We build wafer loaders for lithography steppers. We need a cassette elevator: a table that takes one open wafer cassette from the operator and presents its slots to the loader's robot.

1. Cassette: 25 wafers of 200 mm, slots 6.35 mm apart, the lowest 25.4 mm above the base. It stands on two feet (144 mm over their outsides, ending 114 mm in front of the wafers' centre) and a 5 mm H-bar under that centre. It is 219 mm deep, mouth to the rear. Makes differ by up to 0.3 mm in these widths; a site runs one make. Allow 2.5 kg full, and twice that when set down hard.
2. Loading from the front, with the seat 780 to 820 mm above the mounting face.
3. The robot reaches in from behind in one plane, 720 mm up. Every slot must come to it.
4. Full travel in 4 s, one slot in 0.4 s, stops repeating within ±0.1 mm.
5. Wafers' centre within ±0.25 mm; seat level within 0.2 mm over 200 mm.
6. A cassette sitting 2 mm high must read as absent. A wafer protruding 10 mm must stop the lift.
7. On power loss the loaded table stays put.
8. Filtered downflow, 23 °C. Rubbing drive parts stay 50 mm below the seat at every height. Static must drain from the table. Surfaces are wiped with diluted isopropanol.
9. At loading height, hands must not slip past the table into the mechanism. Our enclosure guards the rest.
10. Space 400 mm wide, 350 mm deep; mass up to 22 kg.
11. Mounting: two 6 mm dowels 180 mm apart, their line 15 mm behind the wafers' centre; M6 bolts 80 mm apart, 133.5 mm in front of that line, and 180 mm apart, 16 mm behind it.
12. 24 V DC, 2.5 A continuous, 5 A peak, on a 9-way D connector; signals on a 20-way half-pitch ribbon connector.
13. Ten cassettes an hour, day and night. Wearing parts change with the unit bolted down.
14. 150 units a year, at most €3,500 each.

**Design reasoning**

## What the robot's plane fixes

I put the seat at 798 mm. The top slot then waits at 798 + 25.4 + 24 × 6.35 = 975.8 mm and must sink 255.8 mm to reach the robot. A stroke of 260 mm leaves 4 mm for lowering a wafer onto the blade. Bumpers allow 3 mm more at each end.

The moving parts come to about 7.7 kg, so with a 2.5 kg cassette the drive lifts 100 N. I size it for 3 kg, or 105 N. Ten cassettes an hour make 10 × 24 × 365 × 0.52 m, about 46 km of travel a year.

## Lifting without dust near the wafers

Rails on posts beside the table would be short and stiff, but their blocks would rub level with the wafers. I put the guides on a low column instead, and a tall frame carries the table above them.

| Drive | At 100 N | Verdict |
|---|---|---|
| Toothed belt hoist, 18 teeth of 3 mm | 100 N × 8.6 mm = 0.86 N m | needs a gearbox; a broken belt drops the table |
| Sliding screw | may hold itself | 46 km a year of sliding wear |
| Ball screw, 5 mm lead | 100 × 5 / 2π = 80 N mm | chosen, with a brake |

The screw stands directly under the cassette's centre, so the cassette's weight puts almost no tipping moment on the guides. Two size 12 rails, 155 mm apart, carry four long blocks.

## Where the motor goes

A motor in line under the screw saves a belt, but at 85 mm long it would raise the screw about 60 mm. Only 22 mm is free between the brake's cap and the table's underside at the bottom stop. It would also need 0.094 N m of its rated 0.1 N m just to lift 100 N.

So the motor stands in front of the column and drives the screw's foot through an 18:45 belt. Rated thrust is 0.1 × 2.5 × 2π / 0.005 × 0.85 = 267 N, used as 265 N. At 3,000 rpm the screw turns at 1,200 rpm and the table moves at 100 mm/s.

The belt runs on a jack shaft with its own two bearings. The motor comes off at a coupling, and the belt keeps its tension.

The brake sits on the screw's head, so a broken belt cannot drop a braked table. It closes without current. Its 0.6 N m is seven times the 0.084 N m with which 105 N drives the screw back.

## A tall frame that must not nod

The lift frame is a 15 mm plate, 190 × 470 mm, with a 125 mm wide window closed by a thin shield. The cassette stands 52.5 mm behind the plate's middle. On the plate alone, 25 N would tip the table by about 0.05 mm over 200 mm across the window's height. Two ribs, 10 × 37 mm, cut that to under 0.01 mm.

The moving aluminium weighs about 5.8 kg. In steel of the same sizes it would be about 17 kg and break the mass limit.

An octagonal sub-plate on the frame carries three M10 × 1 levelling screws on a 114 mm radius. Three points cannot rock. The front screw stands 171 mm from the rear pair, so a sixth of a turn corrects about 0.2 mm over 200 mm. A pull screw inside each one holds the platform down.

## Seating the cassette

A fixed groove wide enough for every make would leave a 5 mm H-bar 0.3 mm of play. Over a 52 mm groove that yaws the cassette enough to move the wafers' centre about 0.5 mm sideways. So the nest is adjustable, and set with feelers to the site's make:

- Two jaws form the groove, with 0.05 mm of play. The front jaw is the datum; the rear one moves ±0.5 mm.
- Two corner guides hold the feet, with 0.1 mm a side. Each moves ±0.75 mm.

Sideways error at the wafers' centre is 0.1 + 83 × 0.05 / 52 = 0.18 mm. Jaws and guides are antistatic acetal. Their screws clamp through steel sleeves, so creep in the plastic does not loosen them.

## Seeing the cassette and stray wafers

The H-bar presses a sprung button 7.5 mm down. Its stem breaks a light beam after 6.5 mm.

Two fibre heads on side bars send a beam across the cassette's mouth, 7 mm behind the wafers' edge. It lies at 810 mm, between the seat and the lowest wafer, so every wafer passes it before reaching the robot.

## Holding the screw true

The foot runs in a matched pair of angular contact bearings with 50 N preload, sealed on both sides. The head's bearing floats, so warmth does not load the screw. The top plate shifts ±0.8 mm and is set by dial gauge until the screw is parallel to the rails.

## Pieces for 150 a year

A cast column needs a pattern and the same milled rail seats afterwards. I use plate, bar and sheet, with no tooling. An encoder on the motor also costs less than a scale on the lift.

| Pieces | Material | Process and what it asks |
|---|---|---|
| Base, column, motor stand, lift frame, table, blocks, side bars | aluminium 6061-T6, anodised | milled; related seats cut in one set-up, inside corners of 5 mm or more in the large plates |
| Motor spacer, dust cap | aluminium 6061-T6, anodised | turned |
| Sensor brackets | aluminium 6063-T6 | sawn from extruded angle |
| Covers, apron, shield, board bracket, bearing retainer, shim | stainless 304, 0.5 to 2 mm | laser-cut; folds with an inside radius of one thickness |
| Sensor flags | hard-rolled stainless 301 | laser-cut; spring back after a knock |
| Bearing cap, bearing and pulley spacers, sleeves, levelling screws and seats, standoffs, cord post, jack shaft | stainless 303 | turned; the jack shaft's bearing seats are ground |
| Guides, jaws; button | acetal | milled; turned |
| Board guard; interface board; button spring | polycarbonate; FR4; stainless 304 | milled; board line; coiled |

Bought: rails and blocks, ball screw, bearings, seals, brake, motor, coupling, pulleys, belt, sensors, connectors and fasteners.

## Order of assembly

1. Screw ribs and rails to the rail plate, slide on the blocks, and bolt the column to the base.
2. Fit the screw unit from behind, then the top plate. Set the screw parallel; add brake and cap.
3. Slide in the motor stand, fit and tension the belt, and lower the liner over the motor. Fit the travel sensors.
4. Bolt on the lift frame and tighten the ball nut last, so that it finds its own place.
5. Add sub-plate and table; level the table and set the nest.
6. Add covers, side bars, fibre heads and electrics.

The interface board is shown in its service position, unscrewed and lying in front of the base, still plugged in. At work it hangs on its bracket.

## Check against the brief

| Need | Verdict |
|---|---|
| 1 Cassette load | lifting met: rated 265 N against 100 N; setting down hard to be tested: 125 N, plus 4 N for the screw itself, comes close to the bearings' lift-off at about 2.8 × 50 = 140 N |
| 2 Seat height | met: 798 mm, between 780 and 820 mm |
| 3 All slots at 720 mm | met: 260 mm against 255.8 mm |
| 4 Speed | met by calculation at 0.5 m/s²: 2.8 s against 4 s, and 0.23 s a slot against 0.4 s |
| 4 Repeatability | to be tested; one encoder count is 0.001 mm |
| 5 Wafers' centre | to be tested: ±0.18 mm for the cassette the nest is set on, but scatter within a make adds to it |
| 5 Level | to be tested; adjustable |
| 6 Cassette sitting high | missed: a cassette that sits level reads as absent when over 1 mm high, but not one with only its left side or its front 2 mm high, as the one button, 35 mm right of centre, then sees 0.5 mm, or at most 2 × 105 / 219 = 0.96 mm. A sealed switch under the front end of each foot must close too: it sees nearly the whole 2 mm and, in series with the button's sensor, costs no core in the coiled cord. Its trip height, its force against an empty cassette's weight and its room under the platform are still to be worked out. With only the mouth 2 mm high the button sees 2 × 114 / 219 = 1.04 mm, a bare 0.04 mm past its trip point: the stem must be shortened to trip later, by an amount still to be worked out, and then tested |
| 6 Protruding wafer | beam at 7 mm; its response to a wafer's thin edge is to be tested |
| 7 Power loss | met: brake at seven times the load |
| 8 Rubbing parts | met: the brake is 74 mm below the seat at the bottom stop, against 50 mm |
| 8 Static | to be tested; the platform is earthed through the coiled cord |
| 8 Wiping | met: the board guard is milled from polycarbonate, as laser-cut acrylic would craze under isopropanol; acetal, anodised aluminium and stainless steel stand it too |
| 9 Hands | missed for fingers; for hands, to be tested in the loader: the apron reaches 55 mm past the platform at each side and 62 mm in front, but covers only the front half of the sides. Behind that, the 43 mm outside each side bar would let a flat hand through, so a 23 mm wide shelf on each top block leaves 20 mm, as beside the apron. The shelf starts 26 mm behind the apron's edge: a finger needs 25 mm not to be crushed there, and a hand does not fit through 26 × 43 mm. But only 11 mm lies between the apron's rear edge and each side bar, and 12 mm between the platform and each top block, where a moving table can catch a finger. These gaps must be closed to fingers, not widened, as a long gap of 25 mm could let a flat hand through; how is not yet settled |
| 10 Space | met: 360 × 312 mm in 400 × 350 mm, board on its bracket |
| 10 Mass | 19.5 to 20.5 kg estimated; to be weighed |
| 11 Mounting | met: dowel holes 180 mm apart, 15 mm behind the wafers' centre; M6 holes 80 mm apart, 133.5 mm in front of that line, and 180 mm apart, 16 mm behind it |
| 12 Supply | met: 1.8 + 0.25 + 0.2 = 2.25 A of 2.5 A; 4.05 A of 5 A peak; the board has both connectors |
| 13 Duty | life to be tested |
| 13 Service | met for the belt: it comes off the screw's free foot from behind; to be tested for screw, guides and brake |
| 14 Cost | not costed; prices for 150 a year must be gathered and held against €3,500 before release; served by untooled parts, bought drive parts and the motor encoder |

Weak spots, which I accept except where a change is called for:

- Nothing here senses a broken belt while the brake is open. A sensor on the screw must show the host when screw and motor no longer turn together, so that it closes the brake; the motor's current also sinks at every downward start and is no sure sign. The kind of sensor, its place on the screw and its wiring to the host are still to be worked out. How far the table drops first is to be tested. The interface sheet must also tell the host to keep the brake closed while the table waits at loading height, where a fall could catch a hand.
- The nest does not refuse a cassette set down backwards; only the protrusion beam catches it.
- The apron is a shield, not a shelf. In 1 mm sheet its wings would bear about 45 N, and a leaning hand, for which I allow 150 N, presses harder. So the sheet is 2 mm thick: I estimate that it bears 2² × 45 = 180 N, still to be tested.
- The button rubs at seat height, and so will the switches under the feet, though none is a drive part.
- If the top plate comes off, the screw must be set parallel again.

The model that follows does not yet have the switches under the feet, the shorter button stem, the changed finger gaps or the sensor on the screw. All four hold up its release.

design.py (build123d, millimetres) builds the pieces and their assembly, and ends with product, the parts list, where each made piece names the folder of its shop programs. Its other words: bodies: what moves as one, the first standing still; joins: how the copies of a body hold; joints: a tree, each at 0 in the pose drawn; stops: copies that meet at the end of a range; couples: gears, screws, belts and cables; springs: their two ends; cables: drawn only; order: each copy with the way it comes from, and how far; show: about six seconds of the product at work; part_of: the larger machine; in_place: wound, tied or threaded where it sits; carries: the load of its use; yearly: how many are made in a year; spec: the ratings, loads, sizes and flows of such a product; drives: what moves each axis; tools: tool points with their payload; unit: two parts of one bought reducer or screw. Part 1 of 4:

FILE: design.py
"""Cassette elevator of a stepper's wafer loader: one servo axis that lifts an open cassette of 200 mm wafers."""

import math
from functools import cache
from typing import NamedTuple

from build123d import *


# x = 0 is the middle, y = 0 the face of the front cover, z = 0 the underside of the base. The robot stands at +y.
UP, DOWN, LEFT, RIGHT, FRONT, BACK = (0, 0, 1), (0, 0, -1), (-1, 0, 0), (1, 0, 0), (0, -1, 0), (0, 1, 0)
SIDES = (-1, 1)
ON = (Align.CENTER, Align.CENTER, Align.MIN)

# Metric screws
PITCH = {3: 0.5, 4: 0.7, 5: 0.8, 6: 1, 8: 1.25}
CLEARANCE = {3: 3.4, 4: 4.5, 5: 5.5, 6: 6.6}
COUNTERBORE = {3: 6.5, 4: 8, 5: 10, 6: 11}
CAP_HEAD = {3: (5.5, 2.5), 4: (7, 3), 5: (8.5, 4), 6: (10, 5)}  # ISO 4762: head, key
BUTTON_HEAD = {3: (5.7, 1.65, 2), 4: (7.6, 2.2, 2.5)}  # ISO 7380: head, height, key
EYE = 3.2  # an M3 hole in a bought part
HEXAGON = {3: (5.5, 2.4), 4: (7, 2), 10: (16, 5)}  # ISO 4032 M3, ISO 4035 M4 and M10: flats, height
WASHER = {3: (7, 3.2, 0.5), 4: (9, 4.3, 0.8), 5: (10, 5.3, 1)}  # ISO 7089: outside, bore, thickness
toothed_d, toothed_root, toothed_t, toothed_gap, toothed_teeth = 6, 4.6, 0.4, 0.7, 9  # DIN 6798 A M3, pressed flat
lock_set, short_set, long_set = 3, 4, 6  # lengths of the ISO 4026 M3 set screws
CIRCLIP = {5: (11, 4.1), 6: (12, 5.2)}  # DIN 6799, by its groove: outside, mouth

# Lift axis, drawn at home, the top of its stroke
stroke, overtravel = 260, 3
lift_speed = 100  # mm/s
thin_sheet, sheet = 1, 1.5
edge_break, small_break, wide_break = 0.5, 0.3, 1
fine_r, corner_r, wide_r = 1, 2, 3  # corners of plates and sheets
run_out = 10  # an open notch is drawn this far past the edge
inside_r = 5.5  # inside corners of the milled plates
slip, close_fit, bearing_fit = 0.1, 0.02, 0.005  # off a spigot, off a shaft in a hub, over a bearing's bore (k5)
dowel_press, dowel_slot = 0.02, 1  # off the hole that grips an m6 pin; play along the slot of a joint's second pin

# Base plate
base_w, base_t = 205, 12
base_front, base_back = 8, 150
prong_out, prong_in, prong_front, notch_front = 57, 29, -20, -7
mount_x, mount_m, mount_dowel_y, mount_dowel_d = 90, 6, 120, 6  # bolts and dowels of the host
mount_holes = [(40, -13.5), (mount_x, 136)]  # before and behind the front cover, where a key reaches them from above

# Column
column_w, column_y, column_t, column_top = 184, 71, 15, 435
column_h, column_back = column_top - base_t, column_y + column_t
ear_z, ear_h = 406, 12
slot_w, slot_z0, slot_z1, belt_notch_z = 54, 106, 424, 62
column_rib_x, column_rib_t, column_rib_d = 64, 12, 54
column_side, rear_y = column_rib_x + column_rib_t / 2, column_back + column_rib_d
top_plate_t, top_plate_eave = 12, 2  # it overhangs the rear cover
top_plate_float = 0.8  # each way on its screws, to set the ball screw parallel to the rails
column_mid = column_y + column_t / 2
column_screw_x, column_screw_ys, column_screw_zs = 38, (100, 128), range(40, 401, 120)
top_screw_x, top_screw_y = 45, 120
column_dowel_x = 51

# Guides: size 12 miniature rails with long blocks
rail_x, block_holes = 77.5, 20
rail_w, rail_h, rail_l, rail_z, rail_end, rail_pitch, rail_grip = 12, 8, 420, 14, 10, 25, 3.5
rail_hole_d, rail_counterbore, race_drop, race_r, race_play = 3.5, 6, 2.5, 1.2, 0.03
shoulder, rail_room = 2, 0.5  # the left rail lies against its shoulder, the right one has room to be set parallel
shoulder_xs = (rail_w / 2 - rail_x, rail_x - rail_w / 2 - rail_room)
rail_y = column_y + shoulder
block_w, block_l, block_h, block_gap, block_thread = 27, 45.4, 13, 3, 3.5
block_steel_l, wiper_inset, block_grease_drop, block_grease_l, grease_way = 32, 0.3, 2.6, 5, 2
block_zs = (315, 395)
bumper_d, bumper_h, bumper_r, bumper_m, bumper_stud = 15, 20, 1.5, 4, 8
lower_bumper_x, upper_bumper_x = 60, 20

# Ball screw, under the middle of the table. The brake sits on its head and holds the table while the belt is taken off its free foot.
axis_y = 105
screw_d, screw_lead, journal_d, drive_d, flat_depth = 12, 5, 8, 6, 0.5
set_turns, flat_l = (0, -90), 5  # every hub has two set screws on two flats; the pulleys' flats are closed at both ends
screw_thread_z, screw_thread_l = 56, 10
seal_land, track_root, track_relief = 10, 9.8, 3  # the screw's plain ground collar, and the run-out of its ball track
screw_bearing, jack_bearing = (8, 22, 7, 12.5), (6, 19, 6, 10.2)  # ISO 15: bore, outside, width; inner ring
housing_w, housing_z, housing_h, housing_lip = 64, 66, 21, 5
shim_t = 0.5  # in front of the housing; picked from 0.3 to 0.8 at assembly, to bring the screw's foot under the nut
housing_front = column_back + shim_t
housing_d = 2 * (axis_y - housing_front)
housing_screw_x, housing_grip, housing_dowel_x = 24, 24, 15
cap_d, cap_t, cap_circle, lip_bore = 36, 4, 29, 18
seal_d, seal_h, seal_press, seal_lip = 18, 3, 0.1, 0.2  # sealing ring 12 x 18 x 3; over its seat, under its shaft
seal_wall, seal_wall_bore, seal_lead, seal_lead_l = 1.5, 13, 0.4, 0.7  # the wall behind it; the 30 degree lead-in of its shaft
seal_hollow = [(8.1, seal_h), (8.1, 1), (7.2, 1), (6.5, 2.6), ((screw_d - seal_lip) / 2, 2.3), (6.6, 0)]
fixed_z = housing_z + housing_lip
screw_shoulder_z = fixed_z + 2 * screw_bearing[2]
cap_gap = 0.7  # under the flange, so that the spigot clamps two outer rings that are each 0.25 under size
cap_z = housing_z + housing_h + cap_gap
cap_spigot = cap_z - screw_shoulder_z
bearing_float, bearing_sink = 0.5, 1.5  # room over and under the upper bearing, which stands lower on a narrow fixed pair or in a warm column
floating_z = column_top + top_plate_t - bearing_float - screw_bearing[2]
floating_seat = screw_bearing[2] + bearing_float + bearing_sink
clip_recess_d, clip_recess_h = 34, 1.5  # lets the circlip in from the side
spacer_d, spacer_h = screw_d, 7
lock_nut_flats, lock_nut_d, lock_nut_h, lock_nut_set = 14, 17, 6.5, 2.5
lock_nut_z = fixed_z - spacer_h - lock_nut_h
clip_groove, clip_groove_w, clip_land, clip_t = 6, 0.75, 3, 0.7  # DIN 6799
nut_z, nut_d, nut_l, flange_d, flange_t, flange_flats, flange_circle = 376, 24, 30, 40, 10, 30, 32
nipple_m, nipple_thread, nipple_hexagon, nipple_ball_z = 6, 5.5, (7, 3), 9.5  # DIN 71412 A
nipple_profile = [(0, 0), (2.9, 0), (2.9, 4), (2.3, 5.5), (3.25, 7), (3.25, 8), (2.2, 10.5), (0, 10.5)]
nut_bracket_w, nut_bracket_back, nut_bracket_corner, nut_bracket_bore = 48, 123, 5, 24.6  # the bore leaves the nut all the play of its screws, 0.25 each way
nut_bracket_screw_x, nut_bracket_screw_zs = 15, (386, 402)
nut_bracket_h = column_top - bumper_h - overtravel - nut_z
brake_d, brake_h, brake_circle, brake_bore = 48, 14, 42, 13.4
magnet_h, armature_d, armature_t = 9, 47, 3
hub_d, hub_rise, hub_h, hub_set = 13, 4, 17, 14
brake_z = column_top + top_plate_t
hub_z = brake_z + hub_rise
dust_cap_d, dust_cap_h, dust_cap_bore, dust_cap_room, dust_cap_circle = 66, 25, 50, 23, 58
lead_notch_w, lead_notch_h, brake_lead_d = 6, 6, 3.2  # for the brake's jacketed lead
bush_d, bush_l = 6.6, 14  # squeezed in the notch

# Belt stage: 3M profile, 90 teeth
belt_pitch, belt_w, belt_t, tooth_d, tooth_sunk = 3, 9, 1.2, 1.9, 0.3
small_teeth, large_teeth, small_hub_d, large_hub_d = 18, 45, 13, 18
pitch_offset = 0.38  # from the tooth tips to the belt's cords
pulley_flange, pulley_rim, pulley_w, pulley_h, pulley_set = 1, 2.5, 11, 20, 16.5
pulley_z = screw_thread_z - pulley_h  # its hub lies against the screw's shoulder
pulley_flat_zs = [pulley_z + pulley_set + s * flat_l / 2 for s in SIDES]
pulley_groove, pulley_clip_gap, pulley_clip_land = 5, 0.25, 1.5  # a circlip under each pulley keeps it on its shaft
pulley_clip_z = pulley_z - pulley_clip_gap - clip_groove_w
shaft_foot_z = pulley_clip_z - pulley_clip_land

# Motor and its stand
motor_y = 18
stand_w, stand_d, stand_top, motor_plate_t, motor_plate_break = 78, 46, 116, 5, 0.8
leg_t, foot_w, foot_t, foot_slot = 8, 11, 6, 4
leg_x, motor_plate_z = (stand_w - leg_t) / 2, stand_top - motor_plate_t
leg_top = 87  # under the shaft block's shoulder
foot_screw_x, stand_screw_y = 44, 16.5
stand_front = motor_y - stand_d / 2
stand_cover_z0, stand_cover_z1, stand_cover_zs = 14, 113, (34, 100)
liner_w, liner_d, liner_z1 = 137, 38, 245
liner_z0, liner_notch_z, liner_gap = base_t + 2 * thin_sheet, 118.5, 1  # the stand slides in its notch
liner_foot_w, liner_foot_ys, liner_screw_x, liner_screw_ys = 14, (4, 34), 76, (14, 32)
liner_roof_w = 131  # folded between the flanges
neck_d, neck_h = 30, 11
neck_bore, neck_recess = 10, 2.5
motor_d, motor_l, encoder_d, encoder_l = 38, 59, 39, 26
motor_head_l, motor_can_d = 24, 37
lid_panel, lid_panel_h, lid_turn = (19, 21), 0.6, 20
lid_screw_r, lid_screw_d, lid_screw_h, lid_recess_d, lid_recess_h = 16, 3.6, 1.3, 4.4, 1.5
motor_z = stand_top + neck_h
pilot_d, pilot_h, motor_circle, motor_thread, motor_shaft_l, motor_flat_l = 16, 2, 22, 5, 30, 12
motor_torque, motor_peak, efficiency = 0.1, 0.2, 0.85  # N m; the efficiency counts belt, nut, preload and seals
shaft_block_z, shaft_block_lip, shaft_block_screw_y, shaft_block_screw_z = 57, 3, 14, 70
shaft_block_h = motor_plate_z - shaft_block_z
well_d, well_z, register_h, register_bore, key_hole_d = 40, 83, 2, 30, 8  # the coupling's well, and the motor plate's ring in it
jack_zs = (shaft_block_z + shaft_block_lip, well_z - jack_bearing[2])
jack_l, jack_collar_d, jack_lip_bore = 61.5, 8.5, 16
coupling_d, coupling_l, coupling_z, coupling_sets = 19, 20, 86, (3, 17)
slit_z, slit_pitch, slit_w, slit_reach = 7, 2, 0.5, 5
jack_collar = (jack_zs[0] + jack_bearing[2] - shaft_foot_z, jack_zs[1] - shaft_foot_z)
jack_flats = ([z - shaft_foot_z for z in pulley_flat_zs], [coupling_z - shaft_foot_z, jack_l])
pulley_spacer_l = jack_zs[0] - pulley_z - pulley_h
jack_seat_l, jack_relief_d, jack_relief_l = 7, 5.6, 1.1
outer_spacer_l = jack_collar[1] - jack_collar[0]
retainer_d, retainer_screw_x = 38, 13

# Lift frame
frame_w, frame_t, frame_y, frame_top = 190, 15, 45, 765
frame_back, frame_mid = frame_y + frame_t, frame_y + frame_t / 2
frame_foot = base_t + bumper_h + overtravel + stroke
frame_h = frame_top - frame_foot
window_w, window_z0, window_z1, window_r = 125, 437, 692, 10
top_notch_w, top_notch_z, top_notch_r = 123, 732, 12
foot_notch_h = 25  # clears the belt
spare_slot_x, spare_slot_w, spare_slot_z, spare_slot_l = 47.5, 10, 394, 26
spare_frame_m, spare_frame_holes = 3, [(-59, 407), (-59, 422), (-39, 396), (56, 396), (56, 406)]
frame_rib_t, frame_rib_d, frame_rib_end, frame_rib_knee_z = 10, 37, 27, 647  # above the knee it tapers to stay under the sub-plate
frame_rib_drop = 6  # the bevel at its foot
frame_rib_screw_zs = range(355, 736, 95)
shield_x, shield_zs, shield_rim = 67.5, (432, 565, 698), 4.5
flag_z, flag_h, flag_l, flag_inset = 338, 28, 52, 1
flag_top, flag_screw_zs = 398, (368, 392)

# Table
sub_plate_t, sub_plate_corner, sub_plate_r = 12, 80, 10
sub_plate_bore, sub_plate_screw_xs, sub_plate_screw_y = 120, (69, 87), 30
level_r, level_angles, level_m, level_l, level_flats, level_head = 114, (270, 30, 150), 10, 35, 16, 6.4
level_pitch, level_relief_d, level_relief_l, level_point_d, level_point_l, level_lead = 1, 8.4, 2, 8, 5, 0.7
pull_sunk = 5  # a pull screw inside each levelling screw draws the platform onto it
seat_d, seat_h, seat_floor, seat_recess = 14, 3.5, 2, 1
platform_w, platform_t, platform_z, platform_corner = 250, 8, 790, 4
platform_top = platform_z + platform_t
spare_platform_m, spare_platform_holes = 4, [(92, 24), (115, 175), (60, 205)]  # for the guides of other cassettes
apron_w, apron_t, apron_front, apron_back, lip_w, lip_h = 360, 2, -78, 104, 251, 10  # a shield, not a shelf: its wings bear about 180 N
apron_z = platform_z - apron_t
apron_screw_x, apron_screw_ys = 98, (0, 92)
apron_gap_w, apron_gap_y, apron_gap_r, apron_hole_d = 140, 30, 6, 15
guide_x0, guide_x1, guide_y, guide_l, guide_h, guide_lead = 56, 86, -19, 41, 10, 3
cassette_feet, cassette_heel, cassette_depth, h_bar_w = 144, 114, 219, 5
# The cassette stands on the platform itself. The groove sets it in y and yaw, and the guides' sides in x; their heels only lead it in.
# Groove and guides are closed onto a cassette with feelers: it then lies within 0.2 each way at the wafers' centre, and 0.3 at its mouth.
groove_play, side_play, heel_play = 0.05, 0.1, 1
groove_adjust, guide_adjust = 0.5, 0.75  # each way
sleeve_press = 0.05  # of the steel sleeves in the acetal
guide_w, guide_side, guide_heel = guide_x1 - guide_x0, cassette_feet / 2 + side_play - guide_x0, axis_y - cassette_heel - heel_play - guide_y
guide_r, guide_relief_d, guide_relief_in, groove_lead = 1.5, 7, 2.3, 1.5
guide_front_screw, guide_rear_screw, guide_front_grip = (79, -12), (80, 12), 5
centre_bar_w, centre_bar_d, centre_bar_h = 52, 11.5, 6  # two like jaws, one behind the other, with the groove between them
groove_w = h_bar_w + groove_play
centre_screw_x, centre_screw_y, centre_grip = 18, 6, 3.5  # y: from the groove's flank
centre_recess, centre_recess_play = 1.5, 0.1  # the sleeves stand in recesses of the platform, and dowel the front jaw
button_x, button_d, button_proud, button_r = 35, 15, 7.5, 4
button_play, holder_bore = 0.2, 19
button_travel, button_trip, collar_d, collar_t, spring_pilot_d, stem_d = 8, 6.5, 18, 2, 8, 4
holder_w, holder_d, holder_h, holder_pocket, holder_screw_y = 28, 36, 23, 16, 13
spring_d, spring_wire, spring_free, spring_coils = 10, 0.4, 19, 5  # 0.25 N at rest, 0.65 N pressed
spring_l = holder_pocket - collar_t

# Slotted optical sensors and their brackets
sensor_t, sensor_w, sensor_ears, sensor_slot, sensor_holes, sensor_hole_y, sensor_tail = 7, 13.4, 25.4, 5, 19, 11.5, 24
sensor_nose, sensor_throat, sensor_ear_w = 2.5, 6.5, 7
stem_l = holder_h + sensor_t / 2 - button_trip
beam_x, beam_y = (frame_w + sheet) / 2, 94
limit_trip = 1.5  # the limits trip this far beyond the stroke
home_z, bottom_z = flag_z + flag_h, flag_z - stroke
travel_beams = [(-1, home_z, 0), (1, home_z, limit_trip), (1, bottom_z, -limit_trip)]  # side, height, setting: home, upper limit, lower limit
ledge_l, ledge_w, ledge_leg, ledge_t, ledge_screws, ledge_adjust = 40, 12, 30, 5, (12.5, 20.5), 3

# Side bars
bar_x, bar_y, bar_w, bar_d, bar_z0, bar_z1 = 147, 127.5, 20, 25, 299, 762
standoff_zs, standoff_d, standoff_flats, standoff_hex = (319, 399), 12, 16, 6
standoff_l = bar_x - bar_w / 2 - column_side
standoff_m, standoff_stud, standoff_lead, standoff_relief_d, standoff_relief_l = 8, 11, 0.9, 6.2, 2.5
top_block_l, top_block_h = 115, 43
top_block_screw_y = 6
top_block_tip, top_block_nose, top_block_r = 14, 30, 10  # the underside rises toward the tip
shelf_t, shelf_drop, finger_gap = 6, 3, 26  # a shelf outside each top block keeps hands out; a finger between it and the moving apron is not sheared
shelf_w, shelf_y = apron_w / 2 - bar_x - bar_w / 2, apron_back + finger_gap - bar_y + bar_d / 2
head_x, head_m, head_proud, head_thread = 150, 4, 7, 18
beam_gap, head_adjust = 2, 4  # the beam just clears the cassette's mouth, and is set to it in slots
head_y = axis_y - cassette_heel + cassette_depth + beam_gap
head_hole, lens_d, lens_z, lens_face = 4.2, 2.2, 4.8, 1.3
top_block_z = bar_z1 + top_block_h

# Covers
cover_w, cover_d, cover_z0, cover_z1 = base_w + 2 * sheet, 84, 2, 415
cover_window_w, cover_window_z = 132, 240
ear_screw_y = 79
skirt_screw_ys, skirt_screw_z = (36, ear_screw_y), 7
rear_cover_z0, rear_cover_z1, rear_cover_zs = 14, column_top - 0.5, (40, 230, 420)

# Board bracket and what it carries
bracket_w, bracket_y, bracket_z0, bracket_z1 = 2 * (prong_out + sheet), -22, 1, 235
flange_low, flange_high, flange_step_z = 25, 10, 135
opening_w, opening_zs, opening_r, bracket_notch_z = 96, ((33, 93), (115, 187)), 4, 24
board_seat_z, bracket_screw_ys = 151, (-14, -3)
amplifier_w, amplifier_d, amplifier_h, amplifier_z, gland_d, gland_l = 65, 20, 13, 222.5, 7, 4
amplifier_foot, amplifier_foot_xs, amplifier_foot_rise = 3, (-8, 22), 4
panel_fields, panel_zs, set_key_at, set_key_d = ((-30, -26), (-23, 9), (12, 22)), (-4, 2), (27, -1), 5  # fields: lamp, display, mode switch
rail_notch_xs, rail_notch_d, lever_t, lever_ys, lever_h = (23, 27.5), 3, 2, (-22, -17), 8  # notch of the rail latch; lever of the fibre clamp
amplifier_holes = (-2, 16)
hood_d, hood_t = 5, 0.8
hood_y = hood_d - amplifier_foot - amplifier_d
post_y, post_z, post_d, post_l = -14, 120, 6, 31.5
post_end = bracket_w / 2 + post_l
p_clip_t, p_clip_w = 2, 8
lug_x, lug_y, lug_d, lug_t, lug_l, lug_barrel_d, lug_barrel_l = -60, 26, 6, 0.8, 12, 3.4, 5
table_lug_x, table_lug_y = 8, 146

# Coiled cord
cord_d, coil_r, coil_turns = 4, 4.5, 29
coil_sag = 0.22  # its own weight opens the upper turns by this share
cord_x, cord_y = post_end + p_clip_t / 2, -22
coil_x, coil_z0, coil_z1 = 87, 143, 750
ferrite_d, ferrite_l, ferrite_bore = 28, 32, 10
small_ferrite_d, small_ferrite_l, small_ferrite_bore = 19, 24, 7
case_rounding, catch_proud, catch_h, case_seam = 0.4, 1, 5, 0.8  # rounding: a share of the width
front_ferrite_x, front_ferrite_y = -4, -122  # under the board
tie_w, tie_l, tie_wall, tie_eye, tie_bore = 12, 9, 1.2, 4, 4.2
tail_l, tail_w, tail_t, tail_root, tail_turn = 27, 3, 1, (3, 2.5), 13
apron_tie_y, apron_tie_xs = -70, (-65, 68)
tie_ear_y, tie_ear_t, tie_stud_m, tie_stud_l = 9, 2, 3, 8
bar_tie_zs, rib_tie_y, rib_tie_zs = (700, 520, 340), 132, (270, 130)
brake_tie_y, brake_tie_zs = 116, (425, *rib_tie_zs)
marker_d, marker_bore, marker_l = 6, 4, 18
tag_l, tag_w, tag_t, tag_bore, tag_strap_w, tag_strap_t = 24, 7, 0.8, 4.6, 2.5, 1
inline_l, inline_w, inline_h, inline_wall, inline_hood_xs = 28, 6, 8, 0.8, (-11, 2)
inline_latch_xs, inline_latch_w, inline_latch_h = (-2, 8), 3, 2.2

# Interface board
board_w, board_t, board_r, board_holes, board_hole_d, guard_t = 100, 1.6, 2, 90, 3.2, 2
pillar_l, pillar_stud, pillar_flats, pillar_thread = 15, 6, 5.5, 7
board_z = 15  # the height of its feet
board_x, board_reach, board_turn = 4, 55, 39  # reach: from the sill that it lies on to its middle
board_top = board_z + board_t
guard_z = board_top + pillar_l
header_r, header_mouth, header_wall, plug_l = 41, 3.8, 0.7, 16
# Width, depth and height. Each kind of circuit has its own series or number of ways, so that its plug fits no other header.
HEADER = {"sensor": (7.9, 7.6, 4.8),  # JST PH, 3-way
          "encoder": (11.9, 7.6, 4.8),  # JST PH, 5-way
          "brake": (7.4, 11.5, 6.1),  # JST XH, 2-way
          "motor": (9.7, 9.9, 5.6)}  # Molex Micro-Fit 3.0, 2-way
header_peg_d, header_peg_back = 3, 4.6  # the motor header's peg, behind its mouth
header_floor, plug_sleeve = -1, (6.5, 4)
latch_x, latch_l, latch_w, latch_h = 2.4, 1.4, 3, 0.4
header_rows = {90: (21, 4, -10, -24), 0: (32, 18, 4, -12, -27), 180: (-27, -8, 8, 22)}  # way of the mouth: places along that edge
plugged = {"home": (90, 21), "upper limit": (0, 32), "lower limit": (0, 18), "brake": (0, 4), "presence": (0, -27),
           "motor": (180, -27), "encoder": (180, -8), "protrusion": (180, 8)}
coded = ("encoder", "brake", "motor")
header_seats = [(way, spot) for way, spots in header_rows.items() for spot in spots]
sensor_seats = [seat for seat in header_seats if seat not in map(plugged.get, coded)]
sensor_plugs = [seat for name, seat in plugged.items() if name not in coded]
board_earth, board_lug_turns = (17, -14), (165, -20)  # the earth screw, and the ways of its two lugs under the board
d_sub_x, ribbon_x, buffer_x = -19, 18, -18
d_sub_posts, ribbon_posts = 25, 29  # IEC 60807-3, 9-way; half-pitch ribbon, 20-way
connector_h, connector_d, connector_wall, insert_d, insert_h = 12.5, 12, 2.5, 11, 10.5
shell_l, shell_t, shell_angle = 6, 0.4, 80
jack_post_flats, jack_post_l, jack_post_thread = 4.8, 5, 2.84  # 4-40 UNC
d_sub_w, d_sub_mouth, d_sub_pitch, d_sub_rows, d_sub_pin_d, d_sub_pin_l = 30.8, (16.92, 8.36, 2.6), 2.77, 2.84, 1, 5  # IEC 60807-3 plug; mouth: width, height, radius
ribbon_w, ribbon_mouth, ribbon_tongue = 35, (21, 6, 1.5), (16.5, 2.5)
choke_d, choke_h = 8, 4
buffer_body, buffer_leads, buffer_pitch, buffer_rows = (3.9, 8.7, 1.6), (6, 0.4, 0.6), 1.27, 7  # SO-14
board_lock_y = 9.1 - board_w / 2  # the connectors' board locks

# Where the pieces stand
rail_plate_at = Pos(0, column_y, base_t)
column_ribs_at = [Pos(s * column_rib_x, column_back, base_t) for s in SIDES]
top_plate_at = Pos(0, axis_y, column_top)
housing_at = Pos(0, axis_y, housing_z)
shim_at = Pos(0, column_back, housing_z + housing_h / 2)
cap_at = Pos(0, axis_y, cap_z)
nut_at = Pos(0, axis_y, nut_z)
brake_at = dust_cap_at = Pos(0, axis_y, brake_z)
bush_at = dust_cap_at * Pos(dust_cap_bore / 2, 0, lead_notch_h / 2)
brake_hub_at = Pos(0, axis_y, hub_z)
large_pulley_at = Pos(0, axis_y, pulley_z)
small_pulley_at, coupling_at = (Pos(0, motor_y, z) * Rot(Z=180) for z in (pulley_z, coupling_z))
legs_at = [Pos(s * leg_x, motor_y, base_t) * Rot(Z=90 - 90 * s) for s in SIDES]
shaft_block_at = Pos(0, motor_y, shaft_block_z)
retainer_at = Pos(0, motor_y, well_z)
motor_plate_at = Pos(0, motor_y, motor_plate_z)
neck_at = Pos(0, motor_y, stand_top)
motor_at = Pos(0, motor_y, motor_z)
stand_cover_at = Pos(0, stand_front, stand_cover_z0)
liner_at = Pos(0, stand_front + stand_d + thin_sheet, liner_z0) * Rot(Z=180)
frame_at = Pos(0, frame_y, frame_foot)
frame_ribs_at = [Pos(s * rail_x, frame_y, frame_foot) for s in SIDES]
shield_at = Pos(0, frame_back, shield_zs[1])
flags_at = [Pos(s * beam_x, frame_y + flag_inset, flag_z) for s in SIDES]
sub_plate_at = Pos(0, axis_y, frame_top)
platform_at = Pos(0, axis_y, platform_z)
apron_at = Pos(0, apron_front, apron_z)
guides_at = [Pos(s * guide_x0, guide_y, platform_top) for s in SIDES]
centre_bars_at = [Pos(0, axis_y + s * groove_w / 2, platform_top) * Rot(Z=90 - 90 * s) for s in SIDES]
button_at = Pos(button_x, axis_y, platform_z)
presence_at = button_at * Pos(Z=-holder_h - sensor_t)
bars_at = [Pos(s * bar_x, bar_y, bar_z0) * Rot(Z=90 - 90 * s) for s in SIDES]
top_blocks_at = [Pos(s * bar_x, bar_y - bar_d / 2, bar_z1) for s in SIDES]
cover_at = Pos(0, 0, cover_z0)
rear_cover_at = Pos(0, rear_y, rear_cover_z0)
bracket_at = Pos(0, bracket_y, bracket_z0)
amplifier_at = Pos(0, bracket_y, amplifier_z)
earth_at = Pos(lug_x, lug_y, base_t) * Rot(Z=-90)
table_earth_at = Pos(table_lug_x, table_lug_y, platform_z) * Rot(X=180)
lug_at, table_lug_at = (at * Pos(Z=toothed_t) for at in (earth_at, table_earth_at))
apron_ties_at = [Pos(x, apron_tie_y, apron_z) * Rot(X=180) for x in apron_tie_xs]
frame_tie_at = Pos(0, frame_y, 716) * Rot(X=90)
inline_at = Pos(-37, 35, 697) * Rot(Y=-40)
bracket_tie_at = Pos(-bracket_w / 2, post_y + tie_ear_y, post_z) * Rot(Y=-90)
bracket_nut_at = bracket_tie_at * Pos(0, -tie_ear_y, -sheet) * Rot(X=180)
sill_z, case_r = opening_zs[0][0], case_rounding * small_ferrite_d
board_run, board_rise = bracket_y - (front_ferrite_y - small_ferrite_d / 2 + case_r), sill_z - (small_ferrite_d - case_r)
board_lean = math.degrees(math.atan2(board_rise, board_run) - math.asin(case_r / math.hypot(board_run, board_rise)))
board_at = Pos(board_x, bracket_y, sill_z) * Rot(X=board_lean) * Pos(0, -board_reach, -board_z) * Rot(Z=board_turn)
board_earth_at = board_at * Pos(*board_earth, board_z) * Rot(X=180)
board_lugs_at = [board_earth_at * Pos(Z=k * lug_t) * Rot(Z=-turn) for k, turn in enumerate(board_lug_turns)]
board_nut_at = board_earth_at * Pos(Z=2 * lug_t + toothed_t)
ferrites_at = [Pos(cord_x, cord_y, 70) * Rot(Y=90), Pos(89, -38, ferrite_d / 2) * Rot(Z=-10)]
small_ferrites_at = [Pos(-72, -44, small_ferrite_d / 2) * Rot(Z=90), Pos(front_ferrite_x, front_ferrite_y, small_ferrite_d / 2)]
markers_at = [Pos(-83, -66, 31) * Rot(Z=85), Pos(104, -11.5, 27) * Rot(Z=70)]
tags_at = [Pos(-78, -103, 31) * Rot(Z=125), Pos(-58, -116, 26) * Rot(Z=170), Pos(116, -33, 20) * Rot(Z=235)]


def facing(point, way):
    """A place whose z axis points along way."""
    return Location(Plane(origin=point, z_dir=way))


def circle_of(y, z, diameter, angles):
    return [(diameter / 2 * math.cos(math.radians(a)), y + diameter / 2 * math.sin(math.radians(a)), z) for a in angles]


def row(way, points):
    return [facing(p, way) for p in points]


def pairs(way, points):
    """Each point and its mirror image across x = 0, the left ones first."""
    return [facing((s * x, y, z), (s * way[0], way[1], way[2])) for s in SIDES for x, y, z in points]


class Screws(NamedTuple):
    """A screwed joint. The places lie on the tapped face and point toward the heads; grip lies under a head, sunk is its counterbore.
    With adjust, the holes let the piece be set so far each way."""
    standard: str
    m: int
    length: int
    places: list
    grip: float
    sunk: float = 0
    adjust: float = 0

    @property
    def clearance(self):
        return self.m + 2 * self.adjust if self.adjust else CLEARANCE[self.m]

    @property
    def heads(self):
        return [place * Pos(Z=self.grip) for place in self.places]


class Dowels(NamedTuple):
    """Two ISO 2338 pins, pressed halfway into blind holes. The places lie on that face and point into the piece that takes them in a hole and a slot."""
    d: int
    length: int
    places: list

    @property
    def depth(self):
        return self.length / 2 + 1


class Sleeves(NamedTuple):
    """Steel sleeves, pressed into an acetal piece, through which the screws of a joint clamp metal on metal."""
    d: float
    joint: Screws

    @property
    def length(self):
        return round(self.joint.grip - WASHER[self.joint.m][2], 2)

    @property
    def counterbore(self):
        return WASHER[self.joint.m][0] + 2 * self.joint.adjust


CAP, BUTTON = "ISO4762", "ISO7380"
DIAGONALS = (45, 135, 225, 315)
rail_holes = range(rail_end, rail_l, rail_pitch)
block_pattern = [(u * block_holes / 2, v * block_holes / 2) for u in SIDES for v in SIDES]
board_pattern = [(u * board_holes / 2, v * board_holes / 2) for u in SIDES for v in SIDES]
travel_sensors_at = [Pos(s * beam_x, beam_y, z + setting - sensor_t / 2) for s, z, setting in travel_beams]
sensor_brackets_at = [Pos(s * column_side, beam_y + sensor_hole_y, z + setting - sensor_t / 2) * Rot(Z=90 - 90 * s) * Rot(X=-90) for s, z, setting in travel_beams]
lower_bumpers_at = pairs(UP, [(lower_bumper_x, frame_mid, base_t)])
upper_bumpers_at = pairs(DOWN, [(upper_bumper_x, axis_y, column_top)])
standoffs_at = [Pos(s * column_side, bar_y, z) * Rot(Y=90 * s) for s in SIDES for z in standoff_zs]
seats_at = [Pos(p) for p in circle_of(axis_y, platform_z, 2 * level_r, level_angles)]
heads_at = [Pos(s * head_x, head_y, top_block_z) * Rot(Z=90 + 90 * s) for s in SIDES]
post_at = Pos(bracket_w / 2, post_y, post_z) * Rot(Y=90)
nipple_on_nut = facing((0, flange_flats / 2, -flange_t / 2), BACK)

screws = {
    "Column screw": Screws(CAP, 5, 16, pairs(DOWN, [(column_screw_x, column_mid, base_t), *[(column_rib_x, y, base_t) for y in (column_mid, *column_screw_ys)]]), 6, 6),
    "Column rib screw": Screws(CAP, 5, 20, pairs(FRONT, [(column_rib_x, column_back, z) for z in column_screw_zs]), 9, 6),
    "Top plate screw": Screws(CAP, 5, 25, pairs(UP, [(top_screw_x, column_mid, column_top), (column_rib_x, top_screw_y, column_top)]),
                              top_plate_t + WASHER[5][2], adjust=top_plate_float),
    "Rail screw": Screws(CAP, 3, 10, pairs(FRONT, [(rail_x, rail_y, rail_z + z) for z in rail_holes]), rail_grip),
    "Housing screw": Screws(CAP, 6, 35, pairs(BACK, [(housing_screw_x, column_back, housing_z + housing_h / 2)]), housing_grip, shim_t + housing_d - housing_grip),
    "Cap screw": Screws(CAP, 3, 10, row(UP, circle_of(axis_y, housing_z + housing_h, cap_circle, DIAGONALS)), cap_gap + cap_t),
    "Dust cap screw": Screws(CAP, 3, 30, row(UP, circle_of(axis_y, brake_z, dust_cap_circle, DIAGONALS)), dust_cap_h),
    "Ball nut screw": Screws(CAP, 4, 20, row(DOWN, circle_of(axis_y, nut_z, flange_circle, (30, 150, 210, 330))), flange_t),
    "Brake screw": Screws(CAP, 3, 20, row(UP, circle_of(axis_y, brake_z, brake_circle, (30, 150, 270))), brake_h),
    "Foot screw": Screws(CAP, 4, 16, pairs(UP, [(foot_screw_x, motor_y + s * stand_screw_y, base_t) for s in SIDES]), foot_t + WASHER[4][2]),
    "Shaft block screw": Screws(CAP, 4, 12, pairs(RIGHT, [(leg_x - leg_t / 2, motor_y + s * shaft_block_screw_y, shaft_block_screw_z) for s in SIDES]), 3.5, 4.5),
    "Retainer screw": Screws(BUTTON, 3, 8, pairs(UP, [(retainer_screw_x, motor_y, well_z)]), sheet),
    "Motor plate screw": Screws(CAP, 3, 10, pairs(UP, [(leg_x, motor_y + s * stand_screw_y, motor_plate_z) for s in SIDES]), motor_plate_t + WASHER[3][2]),
    "Motor screw": Screws(CAP, 3, 20, row(DOWN, circle_of(motor_y, motor_z, motor_circle, DIAGONALS)), neck_h + motor_plate_t),
    "Stand cover screw": Screws(BUTTON, 3, 6, pairs(FRONT, [(leg_x, stand_front, z) for z in stand_cover_zs]), thin_sheet),
    "Liner screw": Screws(BUTTON, 3, 8, pairs(UP, [(liner_screw_x, y, base_t) for y in liner_screw_ys]), thin_sheet),
    "Guide block screw": Screws(CAP, 3, 14, pairs(FRONT, [(rail_x + u, frame_back, z + v) for z in block_zs for u, v in block_pattern]), 11, 4),
    "Nut bracket screw": Screws(CAP, 4, 20, pairs(FRONT, [(nut_bracket_screw_x, frame_back, z) for z in nut_bracket_screw_zs]), 10.5, 4.5),
    "Frame rib screw": Screws(CAP, 4, 20, pairs(BACK, [(rail_x, frame_y, z) for z in frame_rib_screw_zs]), 10.5, 4.5),
    "Shield screw": Screws(BUTTON, 3, 8, pairs(BACK, [(shield_x, frame_back, z) for z in shield_zs]), thin_sheet),
    "Flag screw": Screws(CAP, 4, 8, pairs(RIGHT, [(frame_w / 2, frame_mid, z) for z in flag_screw_zs]), sheet),
    "Sub-plate screw": Screws(CAP, 5, 16, pairs(UP, [*[(x, frame_mid, frame_top) for x in sub_plate_screw_xs], (rail_x, sub_plate_screw_y, frame_top)]), 6, 6),
    "Pull screw": Screws(CAP, 4, 45, row(DOWN, [at.position for at in seats_at]), seat_floor + level_l + level_head - pull_sunk, pull_sunk),
    "Apron screw": Screws(BUTTON, 4, 8, pairs(DOWN, [(apron_screw_x, y, platform_z) for y in apron_screw_ys]), apron_t),
    "Guide front screw": Screws(CAP, 4, 12, pairs(UP, [(*guide_front_screw, platform_top)]), guide_front_grip + WASHER[4][2], adjust=guide_adjust),
    "Guide rear screw": Screws(BUTTON, 4, 18, pairs(UP, [(*guide_rear_screw, platform_top)]), guide_h + WASHER[4][2], adjust=guide_adjust),
    "Centre bar screw": Screws(BUTTON, 3, 12, [at * Pos(s * centre_screw_x, centre_screw_y, -centre_recess) for at in centre_bars_at for s in SIDES],
                               centre_recess + centre_grip + WASHER[3][2], adjust=groove_adjust),
    "Holder screw": Screws(CAP, 3, 20, row(DOWN, [(button_x + s * sensor_holes / 2, axis_y - holder_screw_y, platform_z) for s in SIDES]), 14, holder_h - 14),
    "Presence sensor screw": Screws(CAP, 3, 12, row(DOWN, [(button_x + s * sensor_holes / 2, axis_y + sensor_hole_y, platform_z - holder_h) for s in SIDES]), sensor_t),
    "Travel sensor screw": Screws(CAP, 3, 12, [at * Pos(s * sensor_holes / 2, sensor_hole_y) for at in travel_sensors_at for s in SIDES], sensor_t),
    "Sensor bracket screw": Screws(CAP, 3, 12, [facing((s * column_side, beam_y + sensor_hole_y, z - sensor_t / 2 - drop), (s, 0, 0))
                                                for s, z, _ in travel_beams for drop in ledge_screws], ledge_t),
    "Side bar screw": Screws(CAP, 6, 25, pairs(RIGHT, [(bar_x - bar_w / 2, bar_y, z) for z in standoff_zs]), 13, 7),
    "Top block screw": Screws(CAP, 4, 40, pairs(UP, [(bar_x, bar_y + s * top_block_screw_y, bar_z1) for s in SIDES]), 30, top_block_h - 30),
    "Front cover screw": Screws(BUTTON, 3, 8, pairs(RIGHT, [(base_w / 2, ear_screw_y, ear_z), *[(base_w / 2, y, skirt_screw_z) for y in skirt_screw_ys]]), sheet),
    "Rear cover screw": Screws(BUTTON, 3, 6, pairs(BACK, [(column_rib_x, rear_y, z) for z in rear_cover_zs]), thin_sheet),
    "Board bracket screw": Screws(CAP, 3, 8, pairs(RIGHT, [(prong_out, y, base_t / 2) for y in bracket_screw_ys]), sheet),
    "Amplifier screw": Screws(BUTTON, 3, 8, row(BACK, [(x, bracket_y, amplifier_z) for x in amplifier_holes]), sheet),
    "Cord post screw": Screws(BUTTON, 3, 8, row(LEFT, [post_at.position]), sheet),
    "Cord clip screw": Screws(BUTTON, 3, 8, row(RIGHT, [(post_end, post_y, post_z)]), p_clip_t),
    "Bracket tie screw": Screws(BUTTON, 3, 8, [bracket_nut_at * Rot(X=180)], sheet + tie_ear_t),
    "Earth screw": Screws(CAP, 3, 8, [earth_at], toothed_t + lug_t),  # its seat and thread are masked in anodising
    "Table earth screw": Screws(CAP, 3, 8, [table_earth_at], toothed_t + lug_t),  # masked likewise
    "Board earth screw": Screws(BUTTON, 3, 8, [board_nut_at * Rot(X=180)], board_t + 2 * lug_t + toothed_t),
    "Board screw": Screws(BUTTON, 3, 6, [board_at * Pos(x, y) * Rot(X=180) for x, y in board_pattern], 0),  # kept in its feet while the board is off the bracket
    "Guard screw": Screws(BUTTON, 3, 6, [board_at * Pos(x, y, guard_z) for x, y in board_pattern], guard_t),
}
dowels = {
    "Column dowel": Dowels(6, 16, pairs(DOWN, [(column_dowel_x, column_mid, base_t)])),
    "Housing dowel": Dowels(6, 16, pairs(FRONT, [(housing_dowel_x, housing_front, housing_z + housing_h / 2)])),
    "Sub-plate dowel": Dowels(4, 16, pairs(UP, [(sum(sub_plate_screw_xs) / 2, frame_mid, frame_top)])),
}
sleeves = {f"{name} sleeve": Sleeves(d, screws[f"{name} screw"]) for name, d in (("Guide front", 7.5), ("Guide rear", 7.5), ("Centre bar", 6))}
centre_recess_ds = [sleeves["Centre bar sleeve"].d + centre_recess_play + 2 * adjust for adjust in (0, groove_adjust) for _ in SIDES]


# ---------------------------------------------------------------- features

def span(u0, u1, v0, v1, radius=0, mode=Mode.ADD):
    """A rectangle between four edges, in the open sketch."""
    with Locations(((u0 + u1) / 2, (v0 + v1) / 2)):
        if radius:
            RectangleRounded(abs(u1 - u0), abs(v1 - v0), radius, mode=mode)
        else:
            Rectangle(abs(u1 - u0), abs(v1 - v0), mode=mode)


def centred(width, v0, v1, radius=0, mode=Mode.ADD):
    span(-width / 2, width / 2, v0, v1, radius, mode)


def block(x0, x1, y0, y1, z0, z1, mode=Mode.ADD):
    with Locations((x0, y0, z0)):
        Box(x1 - x0, y1 - y0, z1 - z0, align=Align.MIN, mode=mode)


def rod(diameter, z0, z1, mode=Mode.ADD):
    with Locations((0, 0, z0)):
        Cylinder(diameter / 2, z1 - z0, align=ON, mode=mode)


def bore(diameter, z0, z1):
    rod(diameter, z0, z1, Mode.SUBTRACT)


def thread_depth(m, engaged):
    return math.ceil(engaged + 1.5 * PITCH[m])


def tap(m, engaged):
    """A blind tapped hole down from the current place, drilled three pitches past its thread."""
    depth = thread_depth(m, engaged)
    bore(m, -depth, 0)
    bore(round(m - PITCH[m], 1), -depth - 3 * PITCH[m], -depth)


def tapped_holes(at, *joints, through=0):
    """The threads of those joints, in a piece that stands at at."""
    for joint in map(screws.get, joints):
        with Locations([at.inverse() * place for place in joint.places]):
            if through:
                bore(joint.m, -through, 0)
            else:
                tap(joint.m, joint.length - joint.grip)


def clear_holes(at, *joints):
    """The clearance holes and counterbores of those joints, in a piece that stands at at."""
    for joint in map(screws.get, joints):
        with Locations([at.inverse() * place for place in joint.places]):
            bore(joint.clearance, 0, joint.grip)
            if joint.sunk:
                bore(COUNTERBORE[joint.m], joint.grip, joint.grip + joint.sunk)


def slot(width, play, z0, z1, turn=0):
    """A hole at the current place, drawn out along x, or at turn to it, by play in all."""
    with BuildSketch(Plane.XY.offset(z0), mode=Mode.PRIVATE) as section:
        SlotCenterToCenter(play, width, rotation=turn)
    add(extrude(section.sketch, z1 - z0, mode=Mode.PRIVATE), mode=Mode.SUBTRACT)


def sleeve_seats(at, height, *names):
    """The reamed seats of those sleeves, with room over them for their washers, in a piece of that height that stands at at."""
    for sleeve in map(sleeves.get, names):
        with Locations([at.inverse() * place for place in sleeve.joint.places]):
            bore(sleeve.d, 0, sleeve.length)
            bore(sleeve.counterbore, sleeve.length, sleeve.length + height)


def dowel_holes(at, *joints):
    """The blind reamed holes that grip those dowels, in a piece that stands at at."""
    for joint in map(dowels.get, joints):
        with Locations([at.inverse() * place for place in joint.places]):
            bore(joint.d - dowel_press, -joint.depth, 0)


def hole_and_slot(at, name, through):
    """A sliding fit for two dowels; the slot points at the hole, so that their pitch need not agree."""
    joint = dowels[name]
    first, second = (at.inverse() * place for place in joint.places)
    with Locations(first):
        bore(joint.d + close_fit, 0, through)
    with Locations(Plane(second.position, x_dir=second.position - first.position, z_dir=second.z_axis.direction)):
        slot(joint.d + close_fit, dowel_slot, 0, through)


def set_screw_holes(z, outside, turns=set_turns):
    """Radial M3 threads, at those turns from +y."""
    with Locations([Rot(Z=turn) * facing((0, 0, z), BACK) for turn in turns]):
        bore(3, 0, outside / 2)


def drive_flats(z0, z1):
    """The flats for a hub's set screws on a 6 mm shaft end."""
    with Locations([Rot(Z=turn) for turn in set_turns]):
        block(-drive_d / 2, drive_d / 2, drive_d / 2 - flat_depth, drive_d / 2, z0, z1, Mode.SUBTRACT)


def rim(builder, end, axis=Axis.Z):
    """The outer edges of the first (0) or last (-1) face along an axis."""
    return builder.faces().filter_by(axis).sort_by(axis)[end].outer_wire().edges()


def mouth(builder, diameter, z):
    """The round edge of that diameter at that height."""
    return [e for e in builder.edges().filter_by(GeomType.CIRCLE) if abs(e.radius - diameter / 2) < 1e-4 and abs(e.arc_center.Z - z) < 1e-4]


def corners(builder, *places):
    """The sketch's corners at those (u, v), on both sides of u = 0."""
    return [c for c in builder.vertices() if any(abs(abs(c.X) - u) < 1e-4 and abs(c.Y - v) < 1e-4 for u, v in places)]


def channel(width, depth, t):
    """The section of a folded channel: web on y = 0, flanges toward +y, inside radius one thickness."""
    with BuildSketch() as section:
        centred(width, 0, 2 * depth, 2 * t)
        centred(width - 2 * t, t, 2 * depth - t, t, Mode.SUBTRACT)
        centred(width, depth, 2 * depth, mode=Mode.SUBTRACT)
    return section.sketch


def angle(length, drop, t):
    """The section of a folded angle: outer corner on the origin, one leg along +u, one along -v."""
    with BuildSketch() as section:
        span(0, 2 * length, -2 * drop, 0, 2 * t)
        span(t, 2 * length - t, t - 2 * drop, -t, t, Mode.SUBTRACT)
        span(0, length, -drop, 0, mode=Mode.INTERSECT)
    return section.sketch


def hexagon(flats, z=0):
    with BuildSketch(Plane.XY.offset(z)) as section:
        RegularPolygon(flats / 2, 6, major_radius=False)
    return section.sketch


def hexagon_blank(flats):
    """The turned shape round a hexagon: diameter of its faces, diameter over its corners, and length of the 30 degree chamfers."""
    face, corner = flats - 0.2, round(flats / math.cos(math.radians(30)) + 0.1, 1)
    return face, corner, round((corner - face) / 2 * math.tan(math.radians(30)), 1)


def chamfered_hexagon(flats, height):
    face, corner, drop = hexagon_blank(flats)
    with BuildPart() as part:
        with BuildSketch(Plane.XZ):
            Polygon((0, 0), (face / 2, 0), (corner / 2, drop), (corner / 2, height - drop), (face / 2, height), (0, height), align=None)
        revolve()
        extrude(hexagon(flats), height, mode=Mode.INTERSECT)
    return part.part


# ---------------------------------------------------------------- base and column

def make_base_plate():
    with BuildPart() as part:
        with BuildSketch() as outline:
            centred(base_w, base_front, base_back, wide_r)
            centred(2 * prong_out, prong_front, base_front)
            centred(2 * prong_in, prong_front, notch_front, mode=Mode.SUBTRACT)
            fillet(corners(outline, (prong_out, base_front), (prong_in, notch_front)), inside_r)
            fillet(corners(outline, (prong_out, prong_front), (prong_in, prong_front)), corner_r)
            with Locations([(s * x, y) for s in SIDES for x, y in mount_holes]):
                Circle(CLEARANCE[mount_m] / 2, mode=Mode.SUBTRACT)
            with Locations([(s * mount_x, mount_dowel_y) for s in SIDES]):
                Circle(mount_dowel_d / 2, mode=Mode.SUBTRACT)  # H7
        extrude(amount=base_t)
        clear_holes(Pos(), "Column screw")
        hole_and_slot(Pos(), "Column dowel", base_t)
        tapped_holes(Pos(), "Foot screw", "Liner screw", "Earth screw", through=base_t)
        tapped_holes(Pos(), "Front cover screw", "Board bracket screw")
        with Locations(lower_bumpers_at):
            bore(bumper_m, -base_t, 0)
    return part.part

def make_rail_plate():
    """Carries both rails; the nut bracket runs in its slot, the belt passes under its arch, and its ears hold the front cover."""
    ear0, ear1 = ear_z - ear_h / 2 - base_t, ear_z + ear_h / 2 - base_t
    with BuildPart() as part:
        with BuildSketch(Plane.XZ) as outline:
            centred(column_w, 0, column_h)
            centred(base_w, ear0, ear1)
            fillet(corners(outline, (column_w / 2, ear0), (column_w / 2, ear1)), inside_r)
            centred(slot_w, slot_z0 - base_t, slot_z1 - base_t, inside_r, Mode.SUBTRACT)
            centred(slot_w, -base_t, belt_notch_z - base_t, inside_r, Mode.SUBTRACT)
        extrude(amount=-column_t)
        # Seats for size 12 miniature rails
        block(-base_w / 2, shoulder_xs[0], 0, shoulder, 0, column_h, Mode.SUBTRACT)
        block(shoulder_xs[1], base_w / 2, 0, shoulder, 0, column_h, Mode.SUBTRACT)
        dowel_holes(rail_plate_at, "Column dowel")
        hole_and_slot(rail_plate_at, "Housing dowel", shim_t + column_t)
        clear_holes(rail_plate_at, "Column rib screw")
        tapped_holes(rail_plate_at, "Rail screw", "Column screw", "Top plate screw", "Front cover screw")
        tapped_holes(rail_plate_at, "Housing screw", through=column_t)
    return part.part


@cache
def make_column_rib():
    at = column_ribs_at[1]
    with BuildPart() as part:
        with BuildSketch(Plane.YZ):
            span(0, column_rib_d, 0, column_h)
            with Locations([(bar_y - column_back, z - base_t) for z in standoff_zs]):
                Circle(standoff_m / 2, mode=Mode.SUBTRACT)
        extrude(amount=column_rib_t / 2, both=True)
        tapped_holes(at, "Column rib screw", "Column screw", "Top plate screw", "Rear cover screw")
        tapped_holes(at, "Sensor bracket screw", through=column_rib_t)
    return part.part


def make_top_plate():
    """Carries the floating bearing and the brake. It has no dowels: it is shifted until the screw stands parallel to the rails."""
    with BuildPart() as part:
        with BuildSketch():
            centred(2 * column_side, column_y - axis_y, rear_y + top_plate_eave - axis_y, corner_r)
            Circle(lip_bore / 2, mode=Mode.SUBTRACT)
        extrude(amount=top_plate_t)
        bore(screw_bearing[1], top_plate_t - floating_seat, top_plate_t)  # H7, for the floating 608
        bore(clip_recess_d, top_plate_t - clip_recess_h, top_plate_t)
        chamfer(mouth(part, screw_bearing[1], top_plate_t - clip_recess_h), edge_break)
        clear_holes(top_plate_at, "Top plate screw")
        tapped_holes(top_plate_at, "Brake screw", "Dust cap screw", through=top_plate_t)
        with Locations([(s * upper_bumper_x, 0) for s in SIDES]):
            bore(bumper_m, 0, top_plate_t)
    return part.part


@cache
def make_rail():
    with BuildPart() as part:
        with BuildSketch():
            centred(rail_w, -rail_h, 0)
            with Locations([(s * rail_w / 2, race_drop - rail_h) for s in SIDES]):
                Circle(race_r, mode=Mode.SUBTRACT)
        extrude(amount=rail_l)
        with Locations(row(FRONT, [(0, 0, z) for z in rail_holes])):
            bore(rail_hole_d, 0, rail_grip)
            bore(rail_counterbore, rail_grip, rail_h)
    return part.part


@cache
def make_guide_block():
    with BuildPart() as part:
        with BuildSketch():
            centred(block_w, -block_h, -block_gap)
        extrude(amount=block_steel_l / 2, both=True)
        with BuildSketch():  # end caps with their wipers
            centred(block_w - 2 * wiper_inset, wiper_inset - block_h, -block_gap, fine_r)
        extrude(amount=block_l / 2, both=True)
        with BuildSketch():
            centred(rail_w + 2 * race_play, -rail_h - race_play, 0)
            with Locations([(s * rail_w / 2, race_drop - rail_h) for s in SIDES]):
                Circle(race_r - race_play, mode=Mode.SUBTRACT)
        extrude(amount=block_l / 2, both=True, mode=Mode.SUBTRACT)
        with Locations(row(FRONT, [(u, -block_h, v) for u, v in block_pattern])):
            bore(3, -block_thread, 0)
        with Locations([facing((0, block_grease_drop - block_h, s * block_l / 2), (0, 0, s)) for s in SIDES]):  # grease holes
            bore(grease_way, -block_grease_l, 0)
    return part.part


@cache
def make_bumper():
    with BuildPart() as part:
        rod(bumper_d, 0, bumper_h)
        fillet(rim(part, -1), bumper_r)
        rod(bumper_m, -bumper_stud, 0)
    return part.part


# ---------------------------------------------------------------- screw, bearings and brake

def make_ball_screw():
    clip_z = floating_z + screw_bearing[2]
    with BuildPart() as part:
        with Locations((0, 0, -screw_shoulder_z)):
            rod(drive_d, shaft_foot_z, pulley_clip_z)
            rod(pulley_groove, pulley_clip_z, pulley_clip_z + clip_groove_w)
            rod(drive_d, pulley_clip_z + clip_groove_w, screw_thread_z)
            rod(journal_d, screw_thread_z, fixed_z)
            rod(journal_d + bearing_fit, fixed_z, clip_z)
            with Locations((0, 0, screw_shoulder_z)):
                Cone(screw_d / 2 - seal_lead, screw_d / 2, seal_lead_l, align=ON)
                rod(screw_d, seal_lead_l, seal_land)
                rod(track_root, seal_land, seal_land + track_relief)
            rod(screw_d, screw_shoulder_z + seal_land + track_relief, floating_z)
            rod(clip_groove, clip_z, clip_z + clip_groove_w)
            rod(journal_d, clip_z + clip_groove_w, clip_z + clip_land)
            rod(drive_d, clip_z + clip_land, hub_z + hub_h)
        chamfer(rim(part, 0) + rim(part, -1), small_break)
        with Locations((0, 0, -screw_shoulder_z)):
            drive_flats(*pulley_flat_zs)
            drive_flats(hub_z + hub_set - flat_l, hub_z + hub_h)
    return part.part


def make_ball_nut():
    with BuildPart() as part:
        with BuildSketch():
            Circle(flange_d / 2)
            Rectangle(flange_d, flange_flats, mode=Mode.INTERSECT)
        extrude(amount=-flange_t)
        rod(nut_d, 0, nut_l)
        chamfer(rim(part, -1), wide_break)
        bore(screw_d + slip, -flange_t, nut_l)
        clear_holes(nut_at, "Ball nut screw")
        with Locations(nipple_on_nut):  # grease way to the balls
            bore(nipple_m, -nipple_thread - 1, 0)
            bore(grease_way, -flange_flats / 2, 0)
    return part.part


def make_grease_nipple():
    with BuildPart() as part:
        with BuildSketch(Plane.XZ):
            Polygon(*nipple_profile, align=None)
        revolve()
        add(chamfered_hexagon(*nipple_hexagon))
        rod(nipple_m, -nipple_thread, 0)
        bore(grease_way, -nipple_thread, nipple_ball_z)  # up to its check ball
    return part.part


def make_nut_bracket():
    with BuildPart() as part:
        with BuildSketch() as outline:
            centred(nut_bracket_w, frame_back - axis_y, nut_bracket_back - axis_y)
            chamfer(outline.vertices().group_by(Axis.Y)[-1], nut_bracket_corner)
            Circle(nut_bracket_bore / 2, mode=Mode.SUBTRACT)
        extrude(amount=nut_bracket_h)
        chamfer(mouth(part, nut_bracket_bore, 0), edge_break)
        tapped_holes(nut_at, "Ball nut screw", "Nut bracket screw")
    return part.part
